We need a five-finger right hand for collaborative arms and humanoids. Our dealers fit it to whatever robot their customer has, so everything has to live inside the hand, with one cable leaving it. It goes on our standard adapter: a round spigot 38 mm across and 9 mm long, held by four radial M3 screws 4.5 mm above the hand's end face, 90 degrees apart and 45 degrees from the cable. The arm gives 24 V and at most 46 W, with commands over RS485. Customers compare joints and drives, so plan on eleven joints and six independent drives: one for each finger, two for the thumb. The thumb has to meet the index finger for a pinch.

Keep it hand-sized: no more than 220 mm from end face to longest fingertip, a palm under 85 mm wide (thumb not counted), and under 600 g. A straight finger should press with 4.41 N, a bent finger or the thumb with 9.8 N, and the fingers should close in under a second when empty. Standing still, a straight finger must hold 5 kg, a bent one 8 kg, and the whole hand 25 kg lying on the upturned palm. An emergency stop cuts the supply, and the hand must not drop what it holds when that happens. People will also knock the backs of the fingers on tables, and that shouldn't wreck a drive.

It works indoors in the dry, so no sealing class, but the gripping surfaces should be soft and nothing should get caught in moving gears. Dealers must be able to reach the electronics with hand tools. We expect to build about 1,200 a year. It's a premium product: strength and feel come first, but I don't want money spent where the customer gets nothing for it.

**Design reasoning**

**1. The held loads size the hand, not the grip**

The pad of the middle finger moves about 69 mm per radian of knuckle in a fist, and 99 mm toward the palm when straight.

- 8 kg, bent: 78.5 N × 69 mm = 5.4 N m at the knuckle.
- 5 kg, straight: 49 N × 99 mm = 4.9 N m.
- Active grip, bent: 9.8 N × 69 mm = 0.68 N m.

Holding asks eight times what gripping does. The structure must carry it with the motors off.

**2. Four finger drives side by side in the palm**

Motors in the fingers lose: a 10 mm gear motor with encoder is 37.5 mm long, and the longest first segment is 34.5 mm between pivots. Motors behind the wrist lose because everything must stay inside the hand. So each finger has its motor in the palm, lying behind its own drive rod. Housings 13.6 mm wide over their heels suit a knuckle pitch of about 18.5 mm.

**3. A screw that locks itself**

A worm wheel at the knuckle would also lock. At 9.2 mm radius, 5 mm wide and module 0.7, one tooth would see 587 N / (5 × 0.7 × 0.34) = 490 MPa, too much for bronze. A ball screw would need a brake on every motor. I use a 4 mm lead screw with 1 mm lead in a brass nut rod. Its lead angle is 5.4 degrees against a friction angle of 7.9, from a greased friction of 0.12 on a 60 degree thread, so it holds without power.

- Motor at 0.33 A: 0.33 × 15.3 N mm/A × 0.8 = 4.04 N mm after gearhead loss.
- Rod pull: 4.04 × 12 × 0.92 × 0.4 × 2π / 1 mm = 112 N.
- Knuckle torque in a full fist: 112 N × 9.2 mm = 1.03 N m.
- Speed: 12,000 / 12 = 1,000 rpm, so the 15.7 mm stroke takes 0.94 s.

With 8 kg in a fist the rod pulls 5.4 N m / 9.2 mm = 587 N. A thrust ball bearing keeps this off the gearhead, but the one drawn, rated at 590 N static, is too small. The screw's weakest section is the 1.9 mm neck beside its nut: 587 / 2.84 mm² = 207 MPa.

**4. Two parallel bars bend the fingertip**

One drive must bend two joints. Gears along the finger lose: they would need idlers on pins of their own, and 78.5 N × 33.9 mm on a 5 mm pitch radius puts 530 N on every mesh. Two 1 mm bars of hard-rolled 301 stainless run from the back of the knuckle to the palm side of the tip. They turn the middle joint about as far as the knuckle. Their pull is 78.5 × 33.9 / 4.47 = 595 N, shared by two. A torsion spring of 0.65 mm wire opens the tip and takes up play.

**5. A knee that gives way to knocks**

One rigid link from rod to finger would send a blow straight into the locked screw. I use two 42CrMo4 links that rest on a stop 15 degrees short of straight. A pull holds them on the stop; a push folds them. The drive pin then runs up a curved slot in the first segment, and the finger folds toward the palm.

**6. The thumb swings on a worm and bends on a screw**

For the 90 degree swing, a screw and crank would lose 30% of its lever at both ends. A 24:1 worm drive keeps its torque and fits across the palm. Its lead angle is 4.8 degrees against a friction angle of 7.3, so it locks too, by as little as the screws. The thumb's two motors are held to 0.25 A, which gives 0.25 × 15.3 × 0.8 = 3.06 N mm. Peak torque is 3.06 N mm × 23 × 24 × 0.39 = 0.66 N m.

The bending drive sits in the thumb. With a 16:1 gearhead its rod pushes with 113 N on a lever of at least 10.9 mm, 1.23 N m. The pad moves about 104 mm per radian, which gives about 11.8 N. The swing bracket is 7075-T6; the shaft is hardened 420 stainless.

**7. Getting 25 kg from the palm to the wrist**

A plastic shell as the main frame would creep at its screws, so a milled 6061-T6 chassis carries the drives. Ribs in the ABS palm shell rest on the drive housings and the thumb's base.

The worst place for 245 N is the knuckle crest, 89 mm above the collar's deck: 21.9 N m. Prying about the chassis' back edge, the two front M3 screws take about 880 N each, 175 MPa. Just above its foot the chassis sees about 115 MPa. Higher up, the drive grooves leave as little as 2.5 mm, and the screwed-in housings must help.

**8. Soft outside, few moving wires**

Ribbed silicone covers the palm, silicone is moulded on the tips, and a bellows closes the thumb's root. Silicone pads 1.2 mm thick lie on the gripping side of the fingers' first segments. A guard and a skirt keep the bellows and the lead off the thumb's gears. No wire crosses a finger joint. Only the thumb's lead moves: round, 1.8 mm, in three clamps with a slack loop over the swing axis. One board under the back cover holds six motor bridges. At full grip the controller holds the motors to (4 × 0.33 + 2 × 0.25) A × 24 V = 43.7 W.

**Making it at 1,200 a year**

- First segments, knuckle brackets and tip cores: die-cast A380, 4,800 of each family. They need draft and slides; pivot holes are reamed.
- Chassis, thumb frame, thumb base and swing bracket: milled, one a hand; their seats, bores and grooves need machining in any case.
- Knuckle rim: die-cast zinc, chromed. Gear plates: laser-cut 420 stainless, hardened.
- Coupling bars and thumb stays: cut from 301 strip, reamed. Drive links: milled.
- Finger drive housings: extruded section, sawn and milled.
- Spur gears: sintered steel, 12,000, one shape for both shafts.
- Collar, nut rods, screws and pins: turned, with flats and cross holes added.
- Covers and thumb housing: moulded ABS. Skin, bellows, tips and pads: moulded silicone.
- Bought: gear motors, bearings, worm wheel, cable gland, connectors, dowels and screws.

**Assembly and service**

1. Build each drive: bush, screw, bearing (before the screw in the thumb), rod and guide pin, then motor, plate and gears.
2. Mould the tip covers on their cores and add the springs. Glue the pads on the first segments.
3. Join bracket, bars, first segment, tip and links, then pin them to the drive.
4. Pass the motor plugs through the chassis, screw the fingers in, and fit the board.
5. Screw the swing unit and then the chassis to the collar; pin on the thumb and clamp its lead.
6. Home all drives.
7. Fit shell, skin and bellows, and last the back cover.

The back cover comes off first, with three screws. Two are reached through the wrist's socket, so the hand must leave the arm.

**Check against the brief**

- Eleven joints, six drives, RS485, one cable: met.
- Adapter: the four radial M3 holes at 4.5 mm are met, the fit isn't yet. The socket is drawn at the spigot's own 38 mm, so its bore needs a tolerance that lets the spigot in. The gland ends level with the socket's wall, so the spigot only just passes it; a washer under the gland must draw it back.
- Length: met, 191.5 mm. Palm width: met, about 75 mm.
- Mass: met by estimate. I budgeted 486 g; my sum of the pieces is nearer 530 g. To be weighed.
- Supply: to be tested. It is about 44 W of the 46 W with the logic, of which the motors take 43.7 W, so the currents may run over by 4% at most. The bridges' own limit, a tenth above the controller's, would let the motors take 48 W and must be set lower.
- Straight finger, 4.41 N: met, 1.10 N m / 99 mm = 11.1 N at peak current.
- Bent finger, 9.8 N: to be tested. In the fist 1.03 N m / 69 mm is 14.9 N at the middle finger, and the spring takes about 0.6 N. Near straight it is 11.1 N, and the spring takes about 0.2 N, which leaves 1.1 N for the friction of the pins. A 9:1 gearhead at 0.3 A would close faster but miss both: 0.70 N m / 69 mm = 10.2 N in the fist, or 9 to 9.6 N after spring and friction, and 7.6 N near straight. To spare the supply for the fingers, the thumb's two motors are held to 0.25 A.
- Thumb, 9.8 N: to be tested. The calculation gives about 11.8 N, which leaves 2 N for the friction of its pins and the pull of the bellows.
- Closing: to be tested. The four fingers take 0.94 s, which leaves only 0.06 s for run-up and braking. The thumb takes at most 0.92 s, as its rod moves at most 11.5 mm at 12.5 mm/s.
- 5 kg straight: 495 N on the rod, with only 4.2 mm of thread engaged, of which 3.4 mm is full thread: 495 / (3.4 × 5.5 mm²) = 26 MPa. To be tested.
- 8 kg bent: missed with the knuckle bent less than about 30 degrees, where the rod's pull passes the bearing's static rating of 590 N. In a fist it is 587 N, and the finger's spring adds about 4 N: just missed there too. The thrust bearing must be rated well above the 495 × 8 / 5 = 792 N that comes just off straight. Only 0.9 mm parts its seat from the motor's, so a wider one needs larger gears that set the screw further from the motor; the room for them, and the screw and links at that pull, have to be worked out.
- 25 kg on the palm: to be tested, because of the shell's ribs and the thin chassis grooves.
- Grip without power: to be tested. The screws and the worm lock by only 2.5 degrees of friction angle, and vibration eats into that. A dropped load can hurt someone: if a greased screw or the worm creeps when shaken under full load, its drive needs a spring clutch that blocks the load without current, as brakes on six motors would take more than the 2 W that the supply has left. Room for the clutch has to be found.
- Knocks: the finger should fold by about 50 degrees; to be tested.
- Pinch: the pads should meet with the index knuckle at 40 degrees and the swing at 30; to be tested. So is a moving pin in the thumb, which clears its housing by less than 0.1 mm: moulding can use that up, so the pin needs a shorter tail or the housing a hollow.
- Soft gripping surfaces: met on the palm, the tips and the fingers' first segments, missed on the thumb's housing, which is hard plastic. Without their pads, the first segments would grip with painted metal. The fist closes over the pads: they stay about 5 mm off the palm's edge and 6 mm off the folded tips. The thumb's housing needs a silicone pad too. Glue doesn't hold silicone on ABS, so the pad has to button in as the palm's skin does; room for its studs beside the motor and the thumb's lead has to be worked out.
- Gears out of reach: met, under the covers, with guard and skirt in the thumb.
- Electronics with hand tools: met, off the arm.
- Cost: not costed. Prices for 1,200 a year have to be asked for before release.

The model that follows still has the small thrust bearings and the bare thumb housing. It can't be released until both are changed, the spigot has room in the socket, and the screws and the worm have held their load when shaken.

design.py (build123d, millimetres) builds the pieces and their assembly, and ends with product, the parts list, where each made piece names the folder of its shop programs. Its other words: bodies: what moves as one, the first standing still; joins: how the copies of a body hold; joints: a tree, each at 0 in the pose drawn; loops: pins that close a linkage; couples: gears, screws, belts and cables; followers: pushed along until they touch; springs: their two ends; cables: drawn only; order: each copy with the way it comes from, and how far; show: about six seconds of the product at work; stands: false if it is held, hung or bolted down; mounted: what a wall, door or bench holds; slings: cloth or cord fast to two bodies; yearly: how many are made in a year; spec: the ratings, loads, sizes and flows of such a product; drives: what moves each axis; tools: tool points with their payload. Part 1 of 3:

FILE: design.py
"""Five-finger robot hand with eleven joints and six drives: a right hand, its palm toward -y."""
import math
from bisect import bisect
from collections import namedtuple
from functools import cache
from itertools import accumulate

from build123d import *


X, Y, Z = Vector(1, 0, 0), Vector(0, 1, 0), Vector(0, 0, 1)
FAR = 150  # longer than any piece
PITCH = {1.6: 0.35, 2: 0.4, 2.5: 0.45, 3: 0.5, 4: 1, 10: 1}  # 4 x 1 is the lead screws' thread
CLEAR = {1.6: 1.8, 2: 2.2, 3: 3.2}
SUNK_HEAD = {1.6: 3.6, 2: 4.5, 3: 5.9}
LEAD_IN = 0.3
DRAFT, EDGE_DRAFT = 1.5, 0.011  # degrees, and as a slope

# ---- Wrist: the bore and the four radial M3 holes take the arm adapter's round spigot, 38 across and 9 long
COLLAR_D, COLLAR_BAND, COLLAR_BLEND, NECK_D, NECK_Z = 49, 9.5, 12, 43.6, 18.3
SOCKET_D, ROOM_Z, DECK_D, DECK_Z = 38, 15.8, 37.6, 19.3
RADIAL_Z, RADIAL_SINK = 4.5, 6.3
GLAND_Z, GLAND_FLAT, GLAND_THREAD, GLAND_L, GLAND_AF, GLAND_H, CABLE_D = 10.4, 23, 10, 4, 13, 13, 6
FOOT_SCREWS = [(x, y) for x in (-9.7, 9.7) for y in (4.5, 11.5)]
FOOT_DOWELS, DOWEL_L, DOWEL_OUT = [(-5.5, 6.5), (5.5, 6.5)], 6, 2.7
SUPPLY_Y = 13
BUSH_L, BUSH_WALL, BUSH_FLANGE, BUSH_LIP, BUSH_SLIT = 2.5, 0.8, 0.6, 0.4, 0.4

# ---- Palm: z, left, right, front, back, fullness in front and behind, hollow of the palm, valleys between the knuckles
PALM = [(16, -19, 19, -20.6, 20.6, 2, 2, 0, 0), (NECK_Z, -22, 22, -21.8, 21.8, 2, 2, 0, 0), (22, -25.5, 26, -22, 22.3, 2.1, 2.2, 0, 0),
        (27, -28, 29.3, -22, 22.8, 2.3, 2.5, 0, 0), (34, -30.2, 31.6, -21.8, 23.2, 2.7, 2.8, 0, 0), (45, -32.5, 33.6, -21, 23.3, 3, 2.8, 0, 0),
        (60, -34.7, 35.3, -19.5, 23.3, 3.3, 2.9, 1, 0), (78, -36.5, 36.4, -17.5, 23.2, 3.8, 3, 2.5, 0), (95, -37, 36.7, -15.3, 22.4, 4.4, 3.3, 2.8, 0.7),
        (110, -36.9, 36.5, -14, 21.3, 4.5, 3.3, 2.8, 1.3), (124, -36.3, 36, -13, 19.8, 4.5, 3.2, 2.8, 1.5)]
PARTING_LEAN = 4  # skin and back cover meet on a plane that leans back from the neck
HOLLOW_X, HOLLOW_HALF, KNUCKLE_X, KNUCKLE_PITCH = 7, 15, 9, 18.5
SKIN_WALL, SHELL_WALL, COVER_WALL = 1.2, 1.4, 1.5
PALM_EDGE = [(-42, 92.5), (-29, 92), (-22, 92.6), (-13, 94.6), (-3, 97.6), (6, 99.2), (13, 98.3), (21, 96.2), (28, 95), (42, 95.5)]
EDGE_BEAD, EDGE_RISE = 1.9, 0.6
WING = [(-8, 91), (0, 104), (3, 109), (9, 111)]  # the skin's top edge at the sides: y, z
RIB_R, RIB_H, RIB_ROOT = 1.4, 0.8, 0.4
# Grip ribs: height at the little finger's edge, rise over the palm, end toward the thumb
RIBS = [(86, 5.5, 40), (81.2, 5.8, 40), (76.4, 6, 33), (71.4, 6, 25), (66.3, 6, 16.5), (61.2, 6, 11), (56.1, 6, 6.5), (51, 5.5, 1.5), (45.9, 5, -2), (40.6, 4.5, -5), (35.3, 4, -8)]
RIB_RISE, WING_SEAM, WING_SLOT_W, WING_SLOT_Z = (-34, 4), 88.6, 1, (92, 106)
LIP_GAP, LIP_IN, LIP_SPAN = 1.2, 0.7, (24, 88)  # the skin's lip hooks behind the shell's rim
# Studs on the skin's back button into the shell and take the drag on the ribs (x, z)
STUDS = [(-17, 86), (0, 91), (17.5, 90), (-17, 71), (0, 73), (17.5, 73), (-17, 54), (-2, 54), (-17, 36), (-2, 36)]
STUD_D, STUD_HEAD_D, STUD_HEAD_L = 3, 4.2, 1.8
DECK_DROP, DECK_WALL, DECK_SLOPE = 1.7, 1.3, 0.03
ROD_SLOT, ROD_SLOT_TOP, LINK_SLOT = 9.8, -16, 8
# Ribs rest on the drives' housings and the thumb's base, and pass them a load on the palm. Under the housings they stand clear of the gears
STRUT_T, STRUT_TOP, STRUT_DRAFT = 1, -31, 0.6
CROSS_RIBS, LOW_CROSS_RIBS, LOW_RIBS, GEAR_ROOM = (58.5, 67, 77.5, 82.5), (32, 41, 49.5), (-22.2, -6.9, 2.5), 1.5
KNUCKLE_WALL = [(-42, 1.6), (-23, 1.6), (-13, 3.6), (-5.5, 4.1), (5, 4.1), (13, 4.6), (23, 2.1), (42, 2.1)]  # its front, seen from above
KNUCKLE_WALL_TOP = [(-42, 107), (-31, 106.5), (-23, 105), (-14, 109.5), (-5.5, 110.2), (4, 112.5), (12.5, 112.5), (21.5, 110.3), (42, 110)]
KNUCKLE_WALL_T, WALL_SCREW = 1.2, (-0.3, 105.7)
THUMB_GAP = (4.5, 25.5, 63)  # the shell's notch for the thumb: left, bottom, top
COVER_EDGE = [(-42, 108), (-36, 111.2), (-32, 114), (-27, 115.2), (-20, 115.3), (-14.5, 117.2), (-9, 119.2), (-1, 119), (9.5, 120.6), (20, 118), (29, 119.5), (33.5, 117.6), (36.5, 113.5), (42, 110)]
PANEL_RISE, PANEL_EDGE = 0.9, [(25, 30.3, 13), (32, 62, 120), (34.8, 95, 120), (34.6, 130)]  # the raised panel, one half
MARKS, MARK_W, MARK_L, MARK_R, MARK_DEPTH = [(28.3, 106.8), (8.6, 107.7), (-9, 106.5), (-27.3, 103.8)], 3.2, 9.2, 0.9, 0.6
LIGHT_Z, LIGHT_W, LIGHT_H, LIGHT_FLANGE = 42, 4.5, 2.2, 1
RIM_H, RIM_WALL, RIM_SKIRT, RIM_SKIRT_HALF, RIM_SCREW = 2, 1.2, 7, 24, (-0.3, 111.7)
# The back cover hangs on the middle wall screw and on two screws from the wrist's socket (x, y), so it comes off first
COVER_SCREWS, COVER_LUG_W, BOSS_D, BOSS_HOLE, TIE_SCREW, INSERT_L = [(-15.7, 5), (15.7, 5)], 5.6, 5, 4.6, (-6, 25.4), 3

# ---- Chassis and board
CHASSIS_FRONT, CHASSIS_BACK, CHASSIS_SIDE_BACK, CHASSIS_SPINE = 9, 15.5, 13, 19.6
FOOT_FRONT, FOOT_TOP, HEAD_FRONT, HEAD_Z, CREST_FRONT, CREST_Z = 1, 28, 7, 102, 11.5, 108.5
WEB_WINDOW = (6, 24, -44)  # width, height, z
HEEL_RELIEF = 6  # wide, round the index finger's heel screws, which lie on the edge of the side step
CHASSIS_EDGE = [(12.4, DECK_Z), (12.4, 23, 5), (15, 30, 5), (15, 35, 4), (21.5, 42, 5), (29.8, 54.5, 10), (31, 65, 10), (33, 88, 10)]
CHASSIS_TOP = [(32.6, 109, 2), (19, 109.5, 3), (14, 113, 3), (3, 114.5, 2), (-3.3, 114.5, 2), (-8, 110.5, 3), (-15, 110, 3), (-21, 106, 3), (-33, 105, 2)]
CHANNEL_W, CHANNEL_FLOOR, CHANNEL_TOP = 5.2, 11, 33
BOARD_W, BOARD_Z, BOARD_Y, BOARD_T, BOARD_POST_D = 42, (33, 85), 16.3, 1, 4.6
MOTOR_SOCKET, SUPPLY_SOCKET = (8, 4.3, 2.9), (9.8, 6.1, 2)  # width, depth, height
SOCKET_X, LOW_SOCKET_X, PLUG_OUT, RIBBON_T, LEAD_LOOP, CORE_D = (15, 5, -5, -15), 11.2, 1.5, 0.6, 12, 1.1
BOARD_SCREWS = [(x, z) for x in (-17.2, 17.2) for z in (45, 73)]
# The thumb's lead is round, and three clamps hold it: on the thumb's frame, on its base and on the chassis' edge
THUMB_LEAD_D, LEAD_SQUEEZE, CLAMP_W, CLAMP_REACH, CLAMP_FOOT, CLAMP_WALL = 1.8, 0.15, 3.6, 3.5, 1.2, 0.9
FRAME_CLAMP, BASE_CLAMP, BASE_CLAMP_TURN, EDGE_CLAMP = (4.5, -55.8), (-1.2, 9.1), -30, (3.5, 11.2)

# ---- Fingers: knuckle, splay, length of the first segment, top of its front band, length of the tip
Finger = namedtuple("Finger", "name knuckle splay first band tip")
MIDDLE_FIRST, USUAL_FIRST, SHORT_FIRST, LONG_TIP, SHORT_TIP = 34.5, 29.8, 25.8, 39, 31
FINGERS = [Finger("index", (27.6, 4, 115.4), 2.5, USUAL_FIRST, 17, LONG_TIP), Finger("middle", (8.8, 6.5, 118), 0, MIDDLE_FIRST, 22, LONG_TIP),
           Finger("ring", (-9.9, 5.5, 115.6), -3, USUAL_FIRST, 17, LONG_TIP), Finger("little", (-28.3, 3.5, 111.8), -6.5, SHORT_FIRST, 15, SHORT_TIP)]
FINGER_RANGE = 78
# Pivots in the finger's plane, y and z from the knuckle
JOINT_Y, ANCHOR, DRIVE_PIN, FORK_PIN = -2, (4.4, 5.2), (-10, 7.4), (-9.5, -12)
BAR_EYE = (-6.4, 1.6)  # from the middle joint
DRIVE_PIN_L, ROD_STROKE, OVER_TRAVEL, THUMB_STROKE = 12, 15.7, 0.4, (-8.9, 2.6)  # a rod's stops lie beyond its working stroke
PIN_D, PIN_PLAY, PIN_TIGHT, PIN_HEAD_D, PIN_HEAD_H, PIN_TAIL, PIN_END_PLAY = 2, 0.04, 0.02, 4, 0.6, 0.8, 0.15
CLIP_GROOVE, CLIP_D, CLIP_T = 1.5, 4, 0.4  # DIN 6799; heads and clips stand on the cheeks
FIRST_W, FIRST_INSIDE, FIRST_TAPER, FIRST_WALL, CHEEK_R, WINDOW_TOP = 13, 9.6, 0.028, 1.2, 3.2, 11.3
FIRST_R, FIRST_INNER_R, LUG_ROOM_R, WAIST_DROP, WAIST_DEPTH, WAIST_R = (5, 3.8), (3, 2), (1.2, 1.3), 10.7, 0.6, 42
BAND_RISE = {MIDDLE_FIRST: 2, USUAL_FIRST: 2, SHORT_FIRST: 0.8}  # flatter where the wall leans most, so that its edge fills
FRONT_WINDOW, BACK_WINDOW, RELIEF_W, RELIEF_LEAN, RELIEF_R, RELIEF_ARC = 5.7, 6.8, 2.1, 64, 16, 15
PAD_T, PAD_R, FIRST_PAD = 1.2, 0.8, (3.2, 5.2, 4.2, 11.7)  # a first segment's pad: half its gap for the links, half its width, its bottom, the gap's top
BAR_T, BAR_W, BAR_EYE_R, BAR_GAP = 1, 2.2, 2.2, 4
RIVET_D, RIVET_HEAD_D, RIVET_TAIL_D, RIVET_SET_D = 2.5, 3.2, 2, 2.7
POST_W, POST_R, BOSS_W, BOSS_R = 3.8, 2.4, 9.3, 2.3
BRACKET_W, BRACKET_NECK, BRACKET_FOOT, BRACKET_TOP, SEAT_FRONT, SEAT_BACK = 14.6, 7.4, -14, -6.5, 1.2, 6.5
BRACKET_SCREW, BRACKET_HOLE, BRACKET_EAR = (2.6, -9.6), 2.4, (5.8, -10.3)  # x, z; the wide holes let it settle on the drive's housing
BRACKET_RIB_END, BRACKET_THREAD = -11.5, 4  # the neck runs on down the foot as a rib, and the screws' holes end behind it
LOWER_LINK, LINK_T, LINK_W, LINK_R, LINK_FORK, LINK_SLOT_TOP, FORK_SLOT = 6, 2.5, 5.2, 2.1, 2.3, 5.5, 2.7
# The two links stop 15 degrees short of straight, their knee toward the palm: a pull holds them on the stop, a push folds them
KNEE, FOLD_RANGE, TONGUE_T, TONGUE_L, HORN_L, HORN_TIP, STOP_Y, STOP_Z, FOLD_HEAD_D = 15, 85, 2.1, 2.7, 4.5, 1.6, 1, 3, 3.4
LUG_W, LUG_R, SPRING_SLOT, SPRING_ROOM, CORE_W, CORE_NECK = 8.2, 3, 6, 3.7, 5, (3.5, 7.5)
KEY_D, THUMB_KEY_D = 1.6, 2.5  # the rubber runs through these holes in a core
SPRING_WIRE, SPRING_R, SPRING_PITCH, SPRING_TURNS, SPRING_LEGS, SPRING_LEANS, SPRING_PRELOAD = 0.65, 3.1, 0.66, 7, (7.5, 5), (9, 38), 90
SPRING_SLEEVE = (2.2, 5, 5)  # bore, across, long
# The long tip: z from the middle joint, half width, front, back
TIP = [(3.7, 6.4, -7.3, 3), (7, 6.2, -7.6, 4.3), (12, 5.7, -8.2, 3.2), (18, 5.5, -9.8, 1.3), (24, 5.4, -12.4, -1.7), (30, 5.2, -15.8, -5.6), (34.3, 4.8, -18, -8.8)]
TIP_FULL, NAIL_L, NAIL_STEP, TIP_HEEL, HEEL_ANGLE, BACK_BEVEL = 2.6, 6.7, 0.5, 4.7, 40, (2.5, 60)  # the bevel: y at the base, angle
SEAM_R, GRIP_START, GRIP_PITCH, GRIP_ARC = 0.3, 9, 2, 55  # fine grooves across the pads

# ---- Drives, in the finger's frame
MOTOR_D, GEARHEAD_L, CAN_L, ENCODER_D, ENCODER_L, MOTOR_PCD, SHAFT_D, SHAFT_FLAT, SHAFT_L = 10, 11, 24, 8.5, 2.5, 7.6, 3, 1.25, 6.3
MOTOR_L = GEARHEAD_L + CAN_L + ENCODER_L
MODULE, TEETH, BACKLASH, GEAR_W, GEAR_HUB_D, GEAR_HUB_DRAFT, GEAR_GAP = 0.5, 20, 0.05, 3, 5.8, 8, 0.5
ROD_Y = FORK_PIN[0]
MOTOR_Y = ROD_Y + MODULE * TEETH
ROD_D, ROD_PLAY, ROD_L, ROD_SQUARE, ROD_DEEP, ROD_CORNER, FORK_R, FORK_FLOOR, ROD_THREAD = 8, 0.06, 27.4, 10.5, 5, 2, 2.4, 4.2, 21.2
GUIDE_Z, GUIDE_PLAY = -31.4, 0.05  # a dowel across the guide lies on the rod's flat
SCREW_D, SCREW_TIP, SCREW_RELIEF, SCREW_COLLAR_D, SCREW_COLLAR_L, SCREW_NUT, SCREW_TAIL = 4, -35.2, 1.5, 5.8, 0.7, 2.5, 2.4
THRUST_D, THRUST_W, THRUST_WASHER, WEB_T, WEB_BORE, FLANGE_D, FLANGE_T, COLLAR_ROOM = 8, 3.5, 1, 1.3, 4.5, 6.2, 1.3, 6.5
HOUSING_W, NOSE_Y, NOSE_CHAMFER, HOUSING_BOTTOM, GUIDE_TOP, STEP_Y, STEP_Z = 12, -14.5, 3.8, -61.3, -29.3, -5.1, -25.3
HOUSING_SCREW, LEAD_WINDOW, RIBBON_SLOT = (3.2, -20), (10, 5, -25.5), 5
HEEL_X, HEEL_SCREWS = -7.6, [(-5.9, -48), (-5.9, -55)]  # a heel along one side takes two screws, which hold the housing's far end down against the rod's pull
PLATE_W, PLATE_T, PLATE_FRONT, PLATE_SCREW = 11.4, 1.5, -7.6, (3.8, -4.7)
SEAT_TOP = HOUSING_BOTTOM + WEB_T + THRUST_W
WEB_TOP = SEAT_TOP - FLANGE_T
ROD_STOP = FORK_PIN[1] - ROD_L - ROD_STROKE - OVER_TRAVEL
GEAR_TOP = HOUSING_BOTTOM - PLATE_T - GEAR_GAP
GEAR_HUB_L = HOUSING_BOTTOM - FLANGE_T - GEAR_TOP
SHAFT_SHOULDER = HOUSING_BOTTOM - GEAR_TOP

# ---- Thumb: the swing axis leans out of the palm; the thumb's plane lies beside it
SWING_AT, SWING_TILT, SWING_RANGE, THUMB_OFFSET = (17, -20.7, 34), 12, 90, 12
ROOT_AT, THUMB_LEAN, THUMB_RANGE = (18, 8.5), 17, (-33, 9)
# Pivots in the thumb's plane, in the frame of its drive
ROOT_PIN, STAY_PIN, TIP_PIN, NAIL_PIN = (-8.5, -74.5), (5.5, -73.5), (2.2, -9.9), (-6.8, -4.8)
THUMB_GRIP, STAY_W, STAY_EYE_R, STAY_KNEE, THUMB_POST_W, THUMB_EYE_R = 14.5, 3.6, 2, (-9.5, -31), 7.8, 2.9
FRAME_NOSE, FRAME_PAD, FRAME_TOP, FRAME_WAIST, FRAME_CHAMFER, FORK_GAP, THUMB_LIFT = -14.3, 3.5, -23, -44, 3, 11.6, 1.6
FRAME_BOTTOM = HOUSING_BOTTOM + THUMB_LIFT
FRAME_ROOF = FRAME_BOTTOM + MOTOR_L + 2.5
GUARD_Y, GUARD_T, GUARD_W, GUARD_END, GUARD_R = -16, 0.7, 3.6, -65.5, 5
SKIRT_R, SKIRT_T, SKIRT_TOP = 6.7, 0.8, -53  # round the pinion
THUMB_SCREW = (-3.8, -25.8)
# Thumb housing: z, half width, back, pad side
THUMB_HOUSING = [(-41, 9.6, -15.5, 7), (-28, 9.8, -15.5, 6.8), (-18, 10.1, -15.5, 6.5), (-10, 10.1, -15.6, 5.8)]
THUMB_HOUSING_TOP, THUMB_HOUSING_FULL, THUMB_HOUSING_WALL = [(-18, -17), (8, -12)], 4, 1.1
# Thumb tip, upright: height over its pivot, half width, nail side, pad side
THUMB_TIP = [(-3, 8, -13.4, 3), (1, 8.3, -13.5, 4), (6, 8.2, -12.6, 5), (11, 7.8, -9.9, 5.7), (17, 7, -7.2, 5.6), (21.5, 5.9, -6, 4.4)]
THUMB_TIP_L, THUMB_TIP_FULL, THUMB_NAIL_L, THUMB_CREASE = 26.3, 3, 11, (10, 21.5)
# Bellows: each ring by its top, its palm side, its bottom and its outer side. The foot's outer and inner edge lie on the palm (z, turn); then its three crests
BELLOWS_FOOT, BELLOWS_HOLE = [(67, 50), (39, 87), (20.2, 48), (41, 8)], [(64.4, 50), (39, 81), (22.4, 48), (41, 15)]
CRESTS = [[(20.3, -22.8, 65.4), (7.7, -33.8, 44.4), (23.2, -26.8, 21.4), (37.2, -14.5, 42.4)], [(20.3, -28.6, 66.2), (16.5, -43.2, 45.6), (34.1, -28.5, 25.1), (38.5, -19.5, 47)],
          [(20.6, -34, 67.4), (26.3, -50.7, 46.3), (44.2, -35.7, 36.8), (39.5, -24.5, 58)]]
FOLD_DEPTHS = [(5.5, 1.4, 2.5, 7), (5, 1.2, 3, 5.5)]  # deep in the thumb's web, which opens by 25 mm
FOLD = [(0, 0), (0.15, 0.06), (0.23, 0.25), (0.28, 0.75), (0.36, 0.94), (0.5, 1), (0.64, 0.94), (0.72, 0.75), (0.77, 0.25), (0.85, 0.06)]  # parts of its pitch and its depth
BELLOWS_WALL, FOOT_RISE, SLEEVE_MOUTH, SLEEVE_LEAN, SLEEVE_WALL, SLEEVE_TIGHT = 0.8, 0.9, -33.3, 3, 1.5, 0.1
BEAD_Z, BEAD_H = (-38.2, -37), 0.6  # the sleeve's cuff hooks over this bead on the thumb's housing

# ---- Swing drive, about the middle of the worm wheel
WORM_TURN, WORM_MODULE, WHEEL_TEETH, WORM_D, WHEEL_W, WORM_HALF, WORM_NECK_D = -10, 0.7, 24, 8.4, 5, 4.2, 6.6
WORM_Y = (WORM_MODULE * WHEEL_TEETH + WORM_D) / 2
WORM_SEAT, WORM_JOURNAL_D, BEARING_W, SHIM_BORE, SHIM_T, WHEEL_ROOM = 5.6, 6, 3, 8, 0.3, 9.6
WHEEL_TIP_R, WHEEL_HUB_L = 9.25, 3.6
WORM_END = WORM_SEAT + BEARING_W
WORM_FACE = -WORM_END - SHIM_T
SWING_SHAFT_D, SWING_BEARING_D, SWING_BEARING_W, SWING_FLANGE, SHAFT_TURN = 4, 9, 4, (10.3, 1), 150
CROSS_PIN_D, CROSS_PIN_L, CROSS_PIN_WALL = 1.5, 8, 0.3  # ISO 8752
LOWER_ARM, UPPER_ARM, ARM_R, SPINE_Y, SPINE_TOP, SHOULDER_D, HUB_Z = (5.5, 8.4), (17.9, 20.8), 5.9, (6.2, 11), 22.6, 5.5, (8.8, 17.5)
BASE_X, BASE_Y, BASE_Z, LEG_X, LEG_Y = (-19, 9.6), (6, 18.8), (-6.2, 8), -6, (1.5, 14.6)
LEG_SCREWS, LEG_DOWELS = [(-15.8, 8), (-9.2, 8)], [(-17, 3.6), (-8, 12)]
HUB_R, STOP_R, ROOT_R, MOTOR_SET_X, BASE_CHAMFER, GLUE_GAP = 4.5, 8.7, 3.2, -14, 3.6, 0.02
LOWER_BEARING_Z, SHAFT_HEAD_Z = LOWER_ARM[0] - SWING_FLANGE[1], UPPER_ARM[1] + SWING_FLANGE[1]
BOSS_Z = LOWER_BEARING_Z + SWING_BEARING_W, SHAFT_HEAD_Z - SWING_BEARING_W
BRACKET_PIN_Z, WHEEL_PIN_Z = sum(HUB_Z) / 2, -(WHEEL_W + WHEEL_HUB_L) / 2

PARTING = Plane((0, 0, NECK_Z), X, Vector(0, 1, 0).rotate(Axis.X, -PARTING_LEAN))
FRONT = Plane((0, 0, 0), X, -Y)  # sketches in x and z
SWING = Pos(SWING_AT) * Rot(SWING_TILT, 0, 0)
BASE = SWING * Rot(0, 0, WORM_TURN)
ON_BRACKET = Pos(ROOT_AT[0], -THUMB_OFFSET, ROOT_AT[1]) * Rot(0, THUMB_LEAN, 0) * Rot(0, 0, 90) * Pos(0, -ROOT_PIN[0], -ROOT_PIN[1])
THUMB = SWING * ON_BRACKET
UPRIGHT = Pos(0, *TIP_PIN) * Rot(-THUMB_LEAN, 0, 0)  # the thumb's tip in the thumb's frame
# The lead clamps: z along the screw, x toward the lead
ON_FRAME = Plane((FRAME_CLAMP[0], MOTOR_Y + SKIRT_R, FRAME_CLAMP[1]), -X, Y).location
ON_BASE = Pos(*BASE_CLAMP, SPINE_TOP) * Rot(0, 0, BASE_CLAMP_TURN)
EDGE_START, EDGE_END = (Vector(x, EDGE_CLAMP[1], z) for x, z, _ in CHASSIS_EDGE[3:5])
ON_CHASSIS = Plane(EDGE_START, EDGE_END - EDGE_START, Y.cross(EDGE_END - EDGE_START)).location * Pos(EDGE_CLAMP[0], 0, 0)
DRIVE_LINK = math.dist(DRIVE_PIN, FORK_PIN)
UPPER_LINK = math.sqrt(DRIVE_LINK ** 2 - (LOWER_LINK * math.sin(math.radians(KNEE))) ** 2) - LOWER_LINK * math.cos(math.radians(KNEE))
KNEE_LEAN = math.degrees(math.asin(UPPER_LINK * math.sin(math.radians(KNEE)) / DRIVE_LINK))


# ================================================================ Helpers
def place(finger):
    return Pos(finger.knuckle) * Rot(0, finger.splay, 0)


def spot(frame, x, y, z):
    return (frame * Pos(x, y, z)).position


def way(frame, direction):
    return spot(frame, *direction) - frame.position


def facing(at, out):
    return Plane(at, z_dir=out).location


def plus(a, b):
    return a[0] + b[0], a[1] + b[1]


def heading(a, b):
    return math.degrees(math.atan2(b[1] - a[1], b[0] - a[0]))


def polar(r, angle):
    return r * math.cos(math.radians(angle)), r * math.sin(math.radians(angle))


def swung(point, angle):
    """A point turned about the origin."""
    return polar(math.hypot(*point), heading((0, 0), point) + angle)


def blend(rows, at):
    """The row at this place, on curves through the rows that never overshoot them."""
    k = min(max(bisect([r[0] for r in rows], at) - 1, 0), len(rows) - 2)
    rates = [[(v - u) / (b[0] - a[0]) for u, v in zip(a, b)] for a, b in zip(rows, rows[1:])]
    slopes = [rates[0], *([2 * p * q / (p + q) if p * q > 0 else 0 for p, q in zip(a, b)] for a, b in zip(rates, rates[1:])), rates[-1]]
    h = rows[k + 1][0] - rows[k][0]
    t = (at - rows[k][0]) / h
    return [(1 + 2 * t) * (1 - t) ** 2 * a + t * (1 - t) ** 2 * h * p + t * t * (3 - 2 * t) * b + t * t * (t - 1) * h * q
            for a, b, p, q in zip(rows[k], rows[k + 1], slopes[k], slopes[k + 1])][1:]


def steps(start, end, count):
    return [start + (end - start) * k / count for k in range(count + 1)]


def oval(turn, full):
    """A point of the unit oval: 2 is a circle, 4 nearly a square."""
    c, s = polar(1, turn)
    r = (abs(c) ** full + abs(s) ** full) ** (-1 / full)
    return c * r, s * r


def hoop(points):
    return Wire([Edge.make_spline(points, periodic=True, parameters=list(range(len(points) + 1)))])


def ring(centre, u, v, full, count=20):
    return hoop([Vector(centre) + u * a + v * b for a, b in (oval(t, full) for t in steps(0, 360, count)[:-1])])


def seam(points):
    """The room of a fine round groove along these points."""
    path = Edge.make_spline(points)
    return Solid.sweep(Face(Wire.make_circle(SEAM_R, Plane(path @ 0, z_dir=path % 0))), path)


def outline(*corners):
    """A face through corners (a, b) or (a, b, radius)."""
    with BuildSketch() as sketch:
        Polygon(*[c[:2] for c in corners], align=None)
        for c in corners:
            if len(c) > 2:
                fillet(sketch.vertices().sort_by_distance(c[:2])[0], c[2])
    return sketch.sketch


def both_sides(half):
    """These corners and their mirror images."""
    return [*half, *[(-c[0], *c[1:]) for c in half[::-1]]]


def strap(points, width, eyes=()):
    """A face along the points, with round eyes (point, radius)."""
    with BuildSketch() as sketch:
        for a, b in zip(points, points[1:]):
            with Locations((Vector(a) + Vector(b)) / 2):
                SlotCenterToCenter(math.dist(a, b), width, rotation=heading(a, b))
        for at, r in eyes:
            with Locations(at):
                Circle(r)
    return sketch.sketch


def window(width, height, z):
    """A slot with round ends about (0, z)."""
    end = min(width, height)
    return strap([(side * (width - end) / 2, z + side * (height - end) / 2) for side in (-1, 1)], end)


def merged(*faces):
    with BuildSketch() as sketch:
        for face in faces:
            add(face)
    return sketch.sketch


def disc(at, r):
    return Sketch([Face(Wire.make_circle(r, Plane(tuple(at))))])


def under(curve, drop=0, to=-FAR):
    """The face between a wavy edge and the height 'to'."""
    with BuildSketch() as sketch:
        with BuildLine():
            edge = Spline(*[(x, blend(curve, x)[0] - drop) for x in steps(curve[0][0], curve[-1][0], 32)])
            Polyline(edge @ 1, (curve[-1][0], to), (curve[0][0], to), edge @ 0)
        make_face()
    return sketch.sketch


def block(x, y, z):
    return Solid.make_box(x[1] - x[0], y[1] - y[0], z[1] - z[0], Plane((x[0], y[0], z[0])))


def across(face, width, draft=0):
    """A side view (y, z), drawn out evenly along x."""
    with BuildPart() as part:
        extrude(Plane.YZ * face, amount=width / 2, both=True, taper=draft)
    return part.part


def through(face, y0=-FAR, y1=FAR):
    """A front view (x, z), drawn out along y."""
    with BuildPart() as part:
        extrude(FRONT.offset(-y1) * face, amount=y1 - y0)
    return part.part


def turned(*profile):
    """A solid about z from its half section (radius, z)."""
    with BuildPart() as part:
        revolve(FRONT * outline(*profile), Axis.Z)
    return part.part


Bore = namedtuple("Bore", "at along d depth sink thread thread_depth reamed flat", defaults=(0, 0, 0, False, False))


def clearance(at, along, m, depth, sunk=False):
    return Bore(Vector(at), along, CLEAR[m], depth, SUNK_HEAD[m] if sunk else 0)


def tapped(at, along, m, depth, sink=0):
    return Bore(Vector(at), along, round(m - PITCH[m], 2), round(depth + 2 * PITCH[m], 2), sink, m, depth)


def pivot(at, width, d=PIN_D, side=1):
    """A reamed pin hole along x, with a lead-in on the side that its pin comes from."""
    return Bore(Vector(side * width / 2, *at), -side * X, d, width + 1, round(d, 1) + 2 * LEAD_IN, reamed=True)


def dowel_hole(at):
    return Bore(Vector(at), Z, PIN_D + PIN_TIGHT, DOWEL_OUT + 1, PIN_D + 2 * LEAD_IN, reamed=True, flat=True)


def clamp_hole(at):
    return tapped(at.position, way(at, -Z), 1.6, 3.4)


def drilled(bores):
    """The room of these holes, with their countersinks, threads and drill points."""
    rooms = []
    for b in bores:
        mouth = b.thread or b.d
        wall = [(b.sink / 2, 0.5), (b.sink / 2, 0), (mouth / 2, (mouth - b.sink) / 2)] if b.sink else [(mouth / 2, 0.5)]
        wall += [(mouth / 2, -b.thread_depth), (b.d / 2, -b.thread_depth)] if b.thread else []
        room = turned((0, 0.5), *wall, (b.d / 2, -b.depth), (0, -b.depth - (0 if b.flat else 0.3 * b.d)))
        rooms.append(Plane(b.at, z_dir=-b.along).location * room)
    return rooms


def cut(*rooms):
    for room in rooms:
        add(room, mode=Mode.SUBTRACT)


def keep(room):
    add(room, mode=Mode.INTERSECT)


def teeth(count, module=MODULE, shift=0, tip=None):
    """An involute gear's outline, with a tooth on +x; shift moves its profile outward."""
    pitch = module * count / 2
    base, root, tip = pitch * math.cos(math.radians(20)), pitch - 1.25 * module + shift, tip or pitch + module
    foot = max(base, root + 0.1)
    involute = lambda r: math.tan(math.acos(base / r)) - math.acos(base / r)
    half = lambda r: math.degrees((math.pi * module / 2 - BACKLASH + 2 * shift * math.tan(math.radians(20))) / (2 * pitch) + involute(pitch) - involute(max(r, base)))
    with BuildSketch() as sketch:
        with BuildLine():
            for turn in steps(0, 360, count)[:-1]:
                for side in (-1, 1):
                    Line(polar(root, turn + side * half(root)), polar(foot, turn + side * half(foot)))
                    ThreePointArc(*[polar(r, turn + side * half(r)) for r in (foot, (foot + tip) / 2, tip)])
                ThreePointArc(*[polar(tip, turn + side * half(tip)) for side in (-1, 0, 1)])
                ThreePointArc(polar(root, turn + half(root)), polar(root, turn + 180 / count), polar(root, turn + 360 / count - half(root)))
        make_face()
    return sketch.sketch


def d_section(d, flat):
    with BuildSketch() as sketch:
        Circle(d / 2)
        with Locations((flat, 0)):
            Rectangle(d, d, align=(Align.MIN, Align.CENTER), mode=Mode.SUBTRACT)
    return sketch.sketch


# ================================================================ Palm covers
def parting_y(z):
    return (z - NECK_Z) * math.tan(math.radians(PARTING_LEAN))


def palm_point(z, turn, side, inset):
    """A point of the palm's surface, or so far inside it. side: -1 the palm, 1 the back; turn: 0 at the thumb's edge, 180 at the other."""
    left, right, front, back, full_front, full_back, hollow, valley = blend(PALM, z)
    above = blend(PALM, z + 0.1)
    left, right = left + inset * math.hypot(1, (above[0] - left) * 10), right - inset * math.hypot(1, (above[1] - right) * 10)
    centre = parting_y(z) - side * (0.8 + 0.1 * inset)
    depth = abs((back if side > 0 else front) - centre) - inset
    u, v = oval(turn, full_back if side > 0 else full_front)
    x = (left + right) / 2 + ((right - left) / 2 - v * depth * math.tan(math.radians(1))) * u
    dip = valley * math.sin(math.pi * (x - KNUCKLE_X) / KNUCKLE_PITCH) ** 2 if side > 0 else hollow * math.exp(-((x - HOLLOW_X) / HOLLOW_HALF) ** 2)
    return Vector(x, centre + side * v * (depth - dip * v ** 2), z)


@cache
def palm(side, inset):
    """The front or the back half of the palm as a solid; it reaches a little past the parting."""
    heights = [17.3 - 0.1 * inset, 19, 21, 23.5, 26.5, 30, 34, *steps(39, 123 + 0.1 * inset, 14)]
    sections = []
    for z in heights:
        points = [palm_point(z, t, side, inset) for t in steps(0, 180, 30)]
        sections.append(Wire([Edge.make_spline(points, parameters=list(range(len(points)))), Edge.make_line(points[-1], points[0])]))
    return Solid.make_loft(sections)


def behind(offset=0):
    """All that lies behind the parting."""
    return PARTING.offset(offset).location * block((-FAR, FAR), (-FAR, FAR), (0, FAR))


def below(z):
    return block((-FAR, FAR), (-FAR, FAR), (-FAR, z))


def palm_line(height, turn, inset):
    """A point of the line z = height(x) on the palm's side."""
    z = height(0)
    for _ in range(5):
        z = height(palm_point(z, turn, -1, inset).X)
    return palm_point(z, turn, -1, inset)


def ridge(height, first, last, r, rise):
    """A rounded rib on the palm along z = height(x), from one turn to another, with blunt ends."""
    stations = [(first, 0.45), (first - 0.5, 0.8), *((t, 1) for t in steps(first - 1.6, last + 1.6, round((first - last) / 6))), (last + 0.5, 0.8), (last, 0.45)]
    sections = []
    for turn, size in stations:
        at = palm_line(height, turn, 0)
        out = (at - palm_line(height, turn, 1)).project_to_plane(Plane.XY).normalized()
        points = [at + out * ((rise * size + RIB_ROOT) * b - RIB_ROOT) + Z * r * size * a for a, b in (polar(1, t) for t in steps(0, 180, 6))]
        sections.append(Wire([Edge.make_spline(points, parameters=list(range(7))), Edge.make_line(points[-1], points[0])]))
    return Solid.make_loft(sections)


def grip_rib(start, rise, end):
    def height(x):
        t = min(max((x - RIB_RISE[0]) / (RIB_RISE[1] - RIB_RISE[0]), 0), 1)
        return start + rise * t * t * (3 - 2 * t)
    return ridge(height, 175, next((t for t in range(172, 5, -1) if palm_line(height, t, 0).X > end), 5), RIB_R, RIB_H)


def skin_top():
    """All that lies above the skin's edge."""
    return through(under(PALM_EDGE, 0, FAR)) & across(outline((-FAR, 80), (WING[0][0] - 6, 80), *WING, (FAR, WING[-1][1]), (FAR, FAR), (-FAR, FAR)), FAR)


@cache
def skin_outside():
    with BuildPart() as skin:
        add(palm(-1, 0))
        add([*(grip_rib(*rib) for rib in RIBS), ridge(lambda x: blend(PALM_EDGE, x)[0] - EDGE_BEAD - 0.1, 162, 18, EDGE_BEAD, EDGE_RISE)])
    return skin.part


@cache
def skin_inside():
    with BuildPart() as room:
        add(palm(-1, SKIN_WALL - 0.02))
        cut((behind(0.1 - LIP_GAP) & block((-FAR, FAR), (-FAR, FAR), LIP_SPAN)) - palm(-1, SKIN_WALL + LIP_IN))
    return room.part


def palm_y(x, z, inset, side=-1):
    return blend([(p.X, p.Y) for p in (palm_point(z, turn, side, inset) for turn in steps(180, 0, 30))], x)[0]


def stud_shanks(d):
    return [through(disc(at, d / 2), palm_y(*at, SKIN_WALL) - 0.7, palm_y(*at, SKIN_WALL + SHELL_WALL) + 0.9) for at in STUDS]


def stud_heads():
    """Cones that lead the studs in; their backs lie on the shell's inside."""
    inner = SKIN_WALL + SHELL_WALL
    head = turned((0, -1), (STUD_HEAD_D / 2, -1), (STUD_HEAD_D / 2, 0.8), (STUD_D / 2 - 0.3, STUD_HEAD_L), (0, STUD_HEAD_L))
    return palm(-1, inner + 0.05) & Compound([facing((x, palm_y(x, z, inner), z), Y) * head for x, z in STUDS])


def make_palm_skin():
    with BuildPart() as skin:
        add(skin_outside())
        cut(skin_inside(), skin_top(), behind(), below(NECK_Z), thumb_hole(), behind(-WING_SLOT_W) & block((-FAR, 0), (-FAR, FAR), WING_SLOT_Z))
        add([*stud_shanks(STUD_D), *stud_heads().solids()])
        cut(seam([palm_point(WING_SEAM, turn, -1, -lift) for turn, lift in zip(steps(182, 161, 6), run_out(12)[6:])]))
    return skin.part


def under_slope(curve, drop, slope, y=0):
    """All that lies under a wavy edge, which rises toward the back from y on, for draft."""
    with BuildPart() as part:
        extrude(FRONT.offset(-30) * under(curve, drop - (30 - y) * slope), amount=60, dir=(0, -1, -slope))
    return part.part


def under_deck(drop):
    return under_slope(PALM_EDGE, DECK_DROP + drop, DECK_SLOPE)


def behind_wall(offset):
    with BuildPart() as part:
        extrude(outline(*[(x, y + offset) for x, y in KNUCKLE_WALL], (42, 25), (-42, 25)), amount=FAR)
    return part.part


def rod_slots():
    with BuildPart() as slots:
        for finger in FINGERS:
            for width, top in ((ROD_SLOT, ROD_SLOT_TOP), (LINK_SLOT, FAR)):
                with BuildSketch(Plane(place(finger)).offset(-30)):
                    with Locations((0, ROD_Y)):
                        Circle(width / 2)
                        Trapezoid(width + 0.4, 22, 90 - math.degrees(math.atan(0.2 / 22)), rotation=180, align=(Align.CENTER, Align.MAX))
                extrude(amount=top + 30)
    return slots.part


def rib(front_view, back):
    """A rib that is drawn toward the palm from its back edge."""
    with BuildPart() as part:
        extrude(FRONT.offset(-back) * front_view, amount=back + 24, taper=-STRUT_DRAFT)
    return part.part


def before_noses(z, gap):
    """All that lies so far in front of the drives' housings, as they stand at this height."""
    noses = [(x + (z - top) * math.tan(math.radians(f.splay)) + side * 3.5, y + NOSE_Y - gap) for f in FINGERS[::-1] for x, y, top in [f.knuckle] for side in (-1, 1)]
    with BuildPart() as part:
        extrude(outline((-42, -30), (42, -30), (42, noses[-1][1]), *noses[::-1], (-42, noses[0][1])), amount=FAR, dir=Z)
    return part.part


def struts():
    back, half, low = max(f.knuckle[1] for f in FINGERS) + NOSE_Y, STRUT_T / 2, CROSS_RIBS[0]
    level = lambda z: rib(outline((-40, z - half), (40, z - half), (40, z + half), (-40, z + half)), back)
    upright = lambda x, z0, z1: outline((x - half, z0), (x + half, z0), (x + half, z1), (x - half, z1))
    upper = [(place(f) * rib(upright(0, HOUSING_BOTTOM, STRUT_TOP), NOSE_Y)) - below(low) for f in FINGERS]
    lower = [*map(level, LOW_CROSS_RIBS), *(rib(upright(x, DECK_Z, low), back) for x in LOW_RIBS)]
    base = BASE * across(outline((BASE_Y[0], SPINE_TOP), (BASE_Y[0], BASE_Z[0] + 2.5), (LEG_Y[0], BASE_Z[0] + 2.5), (LEG_Y[0], -30), (30, -30), (30, SPINE_TOP)), 1 - 2 * BASE_X[0])
    return [*upper, *(level(z) & before_noses(z, 0.05) for z in CROSS_RIBS), *((r & before_noses(LOW_CROSS_RIBS[-1], GEAR_ROOM)) - base for r in lower)]


def wall_screws():
    """The three screws in the knuckle wall: where the head lies, and the face that its boss stands on."""
    ears = [spot(place(f), side * BRACKET_EAR[0], SEAT_FRONT, BRACKET_EAR[1]) for f, side in ((FINGERS[0], 1), (FINGERS[3], -1))]
    return [(Vector(p.X, blend(KNUCKLE_WALL, p.X)[0], p.Z), p.Y) for p in (*ears, Vector(WALL_SCREW[0], HEAD_FRONT, WALL_SCREW[1]))]


def post(at, y0, y1, d, draft=1):
    """A round boss along y at (x, z), d across at y0 and wider toward y1."""
    return Solid.make_cone(d / 2, d / 2 + abs(y1 - y0) * math.tan(math.radians(draft)), abs(y1 - y0), Plane((at[0], y0, at[1]), z_dir=(0, y1 - y0, 0)))


TIE_FLOOR_Y = FOOT_FRONT - INSERT_L - 0.2


def tie_bore():
    return post(TIE_SCREW, TIE_FLOOR_Y, -24, 3.6, 0.6)


def make_palm_shell():
    inner = SKIN_WALL + SHELL_WALL
    with BuildPart() as shell:
        add(palm(-1, SKIN_WALL))
        cut(palm(-1, inner), behind(-LIP_GAP), *stud_shanks(STUD_D + 0.05))
        keep(under_deck(0.2))
        deck = (under_deck(0) - under_deck(DECK_WALL)) - behind_wall(0.6)
        wall = ((behind_wall(0) - behind_wall(KNUCKLE_WALL_T)) - under_deck(DECK_WALL - 0.2)) & through(outline((-42, 0), *KNUCKLE_WALL_TOP, (42, 0)))
        add((deck + wall) & palm(-1, SKIN_WALL + 0.3))
        for strut in struts():
            add(strut & palm(-1, SKIN_WALL + 0.3))
        for head, seat in wall_screws():
            add(post((head.X, head.Z), seat, head.Y + 0.3, 3.5))
        add(post(TIE_SCREW, FOOT_FRONT, -22, 5.8, 0.6) & palm(-1, SKIN_WALL + 0.3))  # for the screw from the chassis
        cut(tie_bore(), post(TIE_SCREW, TIE_FLOOR_Y - 0.2, FOOT_FRONT + 0.5, 2.88, 0.55))
        cut(*drilled([clearance(head, Y, 1.6, 4, sunk=True) for head, seat in wall_screws()]))
        left, bottom, top = THUMB_GAP
        cut(rod_slots(), through(outline((left, bottom, 6), (45, bottom), (45, top), (left + 4, top, 12))), below(DECK_Z + 0.1))
    return shell.part


def light_slot(margin=0):
    return window(LIGHT_W + 2 * margin, LIGHT_H + 2 * margin, LIGHT_Z)


LIGHT_SEAT = blend(PALM, LIGHT_Z)[3] - COVER_WALL - 0.2


def raised(by):
    return Pos(0, by, 0) * palm(1, 0)


def cover_lugs():
    with BuildPart() as lugs:
        for x, y in COVER_SCREWS:
            with BuildSketch(FRONT.offset(COVER_LUG_W / 2 - y)):
                with Locations((x, DECK_Z + INSERT_L / 2)):
                    RectangleRounded(COVER_LUG_W, INSERT_L, 0.4)
            extrude(amount=-22, taper=-0.6)
        cut(below(DECK_Z))
    return lugs.part

def lug_holes():
    return [Solid.make_cone(1.48, 1.44, INSERT_L + 1, Plane((x, y, DECK_Z - 0.5))) for x, y in COVER_SCREWS]


def mark(x, z):
    """The room of an oblong hollow with a bevelled edge, square to the panel."""
    at, beside, above = (Vector(a, palm_y(a, b, 0, 1) + PANEL_RISE, b) for a, b in ((x, z), (x + 0.1, z), (x, z + 0.1)))
    with BuildPart() as room:
        with BuildSketch(Plane(at, above - at, (above - at).cross(beside - at)).offset(-MARK_DEPTH)):
            RectangleRounded(MARK_L - MARK_DEPTH, MARK_W - MARK_DEPTH, MARK_R)
        extrude(amount=2 * MARK_DEPTH, taper=-45)
    return room.part


def make_back_cover():
    with BuildPart() as cover:
        add(palm(1, 0))
        add(raised(PANEL_RISE) & through(outline(*both_sides(PANEL_EDGE)), 0, 30))
        bosses = [post(WALL_SCREW, CHASSIS_BACK, 26, BOSS_D), *cover_lugs().solids()]  # for inserts
        cut((Pos(0, PANEL_RISE / 3, 0) * palm(1, COVER_WALL)).cut(*bosses, through(light_slot(LIGHT_FLANGE + 0.4), LIGHT_SEAT, 30)))
        keep(behind())
        keep(through(under(COVER_EDGE, RIM_H)))
        cut(under_slope([(-42, NECK_Z), (42, NECK_Z)], 0, EDGE_DRAFT), through(light_slot(0.02)))
        cut(post(WALL_SCREW, CHASSIS_BACK + BOSS_HOLE, CHASSIS_BACK - 0.5, 2.48, 0.55), *lug_holes())
        cut(*[mark(*at) for at in MARKS])
    return cover.part


def make_light_window():
    with BuildPart() as lens:
        extrude(Pos(0, -LIGHT_Z) * light_slot(LIGHT_FLANGE), amount=-1)
        extrude(Pos(0, -LIGHT_Z) * light_slot(), amount=COVER_WALL + 0.2 + PANEL_RISE, taper=0.5)
    return lens.part


def rim_casting():
    inner = COVER_WALL + 0.05
    with BuildPart() as rim:
        add(raised(PANEL_RISE))
        keep(under_slope(COVER_EDGE, 0, -EDGE_DRAFT, 20) - under_slope(COVER_EDGE, RIM_H - 0.02, EDGE_DRAFT, 7))
        skirt = through(under(COVER_EDGE, 1)) - through(under(COVER_EDGE, RIM_SKIRT + RIM_H))
        add(skirt & block((-RIM_SKIRT_HALF, RIM_SKIRT_HALF), (5, 30), (0, FAR)) & palm(1, inner))
        cut(palm(1, inner + RIM_WALL) - post(RIM_SCREW, CHASSIS_BACK, 25, 4))
        keep(behind(1.5))
    return rim.part


def make_knuckle_rim():
    with BuildPart() as rim:
        add(rim_casting())
        cut(*drilled(rim_holes()))
    return rim.part


def rim_holes():
    return [tapped((RIM_SCREW[0], CHASSIS_BACK, RIM_SCREW[1]), Y, 1.6, 5)]


# ================================================================ Wrist and chassis
def on_deck(points):
    """Where these points of the thumb base's leg meet the collar's deck."""
    up = way(BASE, Z)
    return [tuple(p + up * ((DECK_Z - p.Z) / up.Z))[:2] for p in (spot(BASE, x, y, 0) for x, y in points)]


COLLAR_SCREWS, DECK_DOWELS = [*FOOT_SCREWS, *on_deck(LEG_SCREWS)], [*FOOT_DOWELS, *on_deck(LEG_DOWELS)]


def collar_profile():
    return [(SOCKET_D / 2 + 0.5, 0), (COLLAR_D / 2 - 0.5, 0), (COLLAR_D / 2, 0.5), (COLLAR_D / 2, COLLAR_BAND + 2, COLLAR_BLEND), (NECK_D / 2, NECK_Z), (DECK_D / 2, NECK_Z),
            (DECK_D / 2, DECK_Z), (0, DECK_Z), (0, ROOM_Z), (SOCKET_D / 2, ROOM_Z, 0.4), (SOCKET_D / 2, 0.5)]


def collar_holes():
    radial = [(Vector(*polar(COLLAR_D / 2, a), RADIAL_Z), Vector(*polar(-1, a), 0)) for a in (45, 135, 225, 315)]
    return [*(Bore(at, along, CLEAR[3], 6.5, RADIAL_SINK) for at, along in radial),
            *(clearance((*p, DECK_Z), -Z, m, 4) for m, points in ((3, COLLAR_SCREWS), (2, COVER_SCREWS)) for p in points),
            *(Bore(Vector(*p, DECK_Z), -Z, PIN_D - PIN_TIGHT, 4.5, PIN_D + 2 * LEAD_IN, reamed=True) for p in DECK_DOWELS),
            tapped((0, GLAND_FLAT, GLAND_Z), -Y, GLAND_THREAD, 7)]


def make_wrist_collar():
    with BuildPart() as collar:
        revolve(FRONT * outline(*collar_profile()), Axis.Z)
        cut(block((-FAR, FAR), (GLAND_FLAT, FAR), (2, FAR)), *drilled(collar_holes()))
        extrude(window(*LEAD_WINDOW[:2], SUPPLY_Y), amount=FAR, mode=Mode.SUBTRACT)
    return collar.part


def make_lead_bush():
    """It lines a window that a plug has passed; it is slit to go round the lead, which stays free in it."""
    width, height = LEAD_WINDOW[:2]
    with BuildPart() as bush:
        extrude(window(width + 2 * BUSH_LIP, height + 2 * BUSH_LIP, 0), amount=BUSH_FLANGE)
        extrude(window(width - 0.05, height - 0.05, 0), amount=-BUSH_L, taper=0.6)
        extrude(window(width - 2 * BUSH_WALL, height - 2 * BUSH_WALL, 0), amount=BUSH_L + 1, both=True, mode=Mode.SUBTRACT)
        cut(block((0, FAR), (-BUSH_SLIT / 2, BUSH_SLIT / 2), (-FAR, FAR)))
    return bush.part


def make_lead_clamp():
    """Its saddle squeezes the lead's sheath."""
    r, top = THUMB_LEAD_D / 2, THUMB_LEAD_D - LEAD_SQUEEZE
    near, far = CLAMP_REACH - r - CLAMP_WALL, CLAMP_REACH + r + CLAMP_WALL
    with BuildPart() as clamp:
        add(through(outline((-CLAMP_W / 2, 0), (far, 0), (far, top + CLAMP_WALL, 1.4), (near, top + CLAMP_WALL, 0.9), (near, CLAMP_FOOT), (-CLAMP_W / 2, CLAMP_FOOT)), -CLAMP_W / 2, CLAMP_W / 2))
        cut(through(strap([(CLAMP_REACH, -r), (CLAMP_REACH, top - r)], THUMB_LEAD_D)), *drilled([clearance((0, 0, CLAMP_FOOT), -Z, 1.6, 2)]))
    return clamp.part


def chassis_back(x):
    return CHASSIS_BACK if abs(x) < CHASSIS_SPINE else CHASSIS_SIDE_BACK


def on_back(finger, points):
    """Where screws at these points (x, z) of a finger's seat come out of the chassis' back."""
    return [Vector(p.X, chassis_back(finger.knuckle[0]), p.Z) for p in (spot(place(finger), x, 0, z) for x, z in points)]


SEAT_HEADS, HEEL_HEADS, BRACKET_HEADS = ([p for f in FINGERS for p in on_back(f, points)] for points in (both_sides([HOUSING_SCREW]), HEEL_SCREWS, both_sides([BRACKET_SCREW])))


def chassis_holes():
    seats = [*(clearance(p, -Y, m, 3.7, sunk=True) for m, heads in ((2, SEAT_HEADS), (1.6, HEEL_HEADS)) for p in heads), *(Bore(p, -Y, BRACKET_HOLE, 3.7) for p in BRACKET_HEADS)]
    back = [*seats, *(tapped((x, BOARD_Y, z), -Y, 2, 3.5) for x, z in BOARD_SCREWS)]
    front = [clearance((TIE_SCREW[0], FOOT_FRONT, TIE_SCREW[1]), Y, 2, 15), clearance((RIM_SCREW[0], CREST_FRONT, RIM_SCREW[1]), Y, 1.6, 5, sunk=True),
             clearance((WALL_SCREW[0], HEAD_FRONT, WALL_SCREW[1]), Y, 1.6, 9)]
    return back + front + [*(tapped((*p, DECK_Z), Z, 3, 5.5) for p in FOOT_SCREWS), *(dowel_hole((*p, DECK_Z)) for p in FOOT_DOWELS), clamp_hole(ON_CHASSIS)]


def groove_outline():
    """It fits the housing's milled flanks, and leaves the cast bracket free."""
    heel, drive, bracket = HEEL_X - 0.05, HOUSING_W / 2 + 0.05, BRACKET_W / 2 + 0.3
    return [(drive, GEAR_TOP - 6, 2.5), (drive, BRACKET_FOOT - 2), (bracket, BRACKET_FOOT - 0.8), (bracket, 10), (heel, 10),
            (heel, HOUSING_BOTTOM - 1, 2.1), (-drive, GEAR_TOP - 1.5), (-drive, GEAR_TOP - 6, 2.5)]


def make_chassis():
    with BuildPart() as chassis:
        edge = outline(*CHASSIS_EDGE, *CHASSIS_TOP, *[(-c[0], *c[1:]) for c in CHASSIS_EDGE[::-1]])
        add(through(edge, FOOT_FRONT, CHASSIS_BACK))
        cut(block((-FAR, FAR), (0, HEAD_FRONT), (FOOT_TOP, FAR)), block((-FAR, FAR), (0, CHASSIS_FRONT), (FOOT_TOP, HEAD_Z)), block((-5, 5), (0, CREST_FRONT), (CREST_Z, FAR)))
        cut(block((CHASSIS_SPINE, FAR), (CHASSIS_SIDE_BACK, FAR), (0, FAR)), block((-FAR, -CHASSIS_SPINE), (CHASSIS_SIDE_BACK, FAR), (0, FAR)))
        for x, z in BOARD_SCREWS:
            add(through(disc((x, z), BOARD_POST_D / 2), CHASSIS_BACK - 0.5, BOARD_Y))
        for finger in FINGERS:  # a groove locates each drive and its bracket
            cut(place(finger) * through(outline(*groove_outline()), -10, SEAT_BACK))
            cut(*[place(finger) * through(window(*size)) for size in (LEAD_WINDOW, WEB_WINDOW)[:1 + (abs(finger.knuckle[0]) < CHASSIS_SPINE)]])
        cut(through(outline((-CHANNEL_W / 2, 0), (CHANNEL_W / 2, 0), (CHANNEL_W / 2, CHANNEL_TOP, 2.2), (-CHANNEL_W / 2, CHANNEL_TOP, 2.2)), CHANNEL_FLOOR, FAR))
        cut(through(strap([(p.X, p.Z) for p in HEEL_HEADS[:2]], HEEL_RELIEF), CHASSIS_SIDE_BACK, FAR), *drilled(chassis_holes()))
    return chassis.part


def make_main_board():
    with BuildPart() as board:
        with BuildSketch():
            RectangleRounded(BOARD_W, BOARD_Z[1] - BOARD_Z[0], 2)
            with Locations(*[(-x, z - sum(BOARD_Z) / 2) for x, z in BOARD_SCREWS]):
                Circle(CLEAR[2] / 2, mode=Mode.SUBTRACT)
        extrude(amount=BOARD_T)
    return board.part


# ================================================================ Drives
GUIDE_Y = ROD_Y + ROD_DEEP / 2 + PIN_D / 2 + GUIDE_PLAY
FLAT_END = GUIDE_Z - FORK_PIN[1] - PIN_D / 2 - OVER_TRAVEL
THUMB_GUIDE_RISE = THUMB_STROKE[1] - OVER_TRAVEL


def guide_hole(rise=0):
    return pivot((GUIDE_Y, GUIDE_Z + rise), HOUSING_W, PIN_D - PIN_TIGHT)


def guide_bore(top, floor):
    return Bore(Vector(0, ROD_Y, top), -Z, ROD_D, top - floor, ROD_D + 2 * LEAD_IN, reamed=True, flat=True)


def web_bore(top):
    return Bore(Vector(0, ROD_Y, top), -Z, WEB_BORE, WEB_T + 1, reamed=True, flat=True)


def motor_bores(bottom):
    """The motor's seat and the gear plate's threads."""
    return [Bore(Vector(0, MOTOR_Y, bottom), Z, MOTOR_D + 0.05, MOTOR_L + 0.5, MOTOR_D + 2 * LEAD_IN, flat=True), *(tapped((x, y, bottom), Z, 1.6, 3.2) for x, y in both_sides([PLATE_SCREW]))]


def rod_bores():
    """The rod's guide, whose floor stops the rod before it reaches the screw's collar; the room for the collar; the bush's seat."""
    return [guide_bore(GUIDE_TOP, ROD_STOP), Bore(Vector(0, ROD_Y, ROD_STOP), -Z, COLLAR_ROOM, ROD_STOP - WEB_TOP, flat=True), web_bore(WEB_TOP)]


def housing_section(stock=0):
    """stock: what the extrusion has on the two flanks that are milled."""
    x, nose = HOUSING_W / 2, both_sides([(HOUSING_W / 2, NOSE_Y + NOSE_CHAMFER), (HOUSING_W / 2 - NOSE_CHAMFER, NOSE_Y)])
    return [*nose, (-x, MOTOR_Y), (HEEL_X - stock, MOTOR_Y), (HEEL_X - stock, SEAT_BACK), (x + stock, SEAT_BACK), *[(x + stock, MOTOR_Y), (x, MOTOR_Y)] * bool(stock)]


def housing_holes():
    thrust_seat = Bore(Vector(0, ROD_Y, HOUSING_BOTTOM), Z, THRUST_D + 0.1, THRUST_W - FLANGE_T, THRUST_D + 2 * LEAD_IN, flat=True)
    return [thrust_seat, *motor_bores(HOUSING_BOTTOM), guide_hole(), *(tapped((x, SEAT_BACK, z), -Y, 2, 6.2) for x, z in both_sides([HOUSING_SCREW])),
            *(tapped((x, SEAT_BACK, z), -Y, 1.6, 4.1) for x, z in HEEL_SCREWS)]


def make_drive_housing():
    with BuildPart() as housing:
        extrude(Plane.XY.offset(HOUSING_BOTTOM) * outline(*housing_section()), amount=BRACKET_FOOT - HOUSING_BOTTOM, dir=Z)
        cut(block((-FAR, FAR), (-FAR, STEP_Y), (GUIDE_TOP, 0)), block((-FAR, FAR), (-FAR, SEAT_FRONT), (STEP_Z, 0)))
        cut(through(strap([(0, HOUSING_BOTTOM - 1), (0, LEAD_WINDOW[2])], RIBBON_SLOT), MOTOR_Y + 3.5, FAR))  # the motor slides in with its lead on
        cut(*drilled(rod_bores() + housing_holes()))
    return housing.part
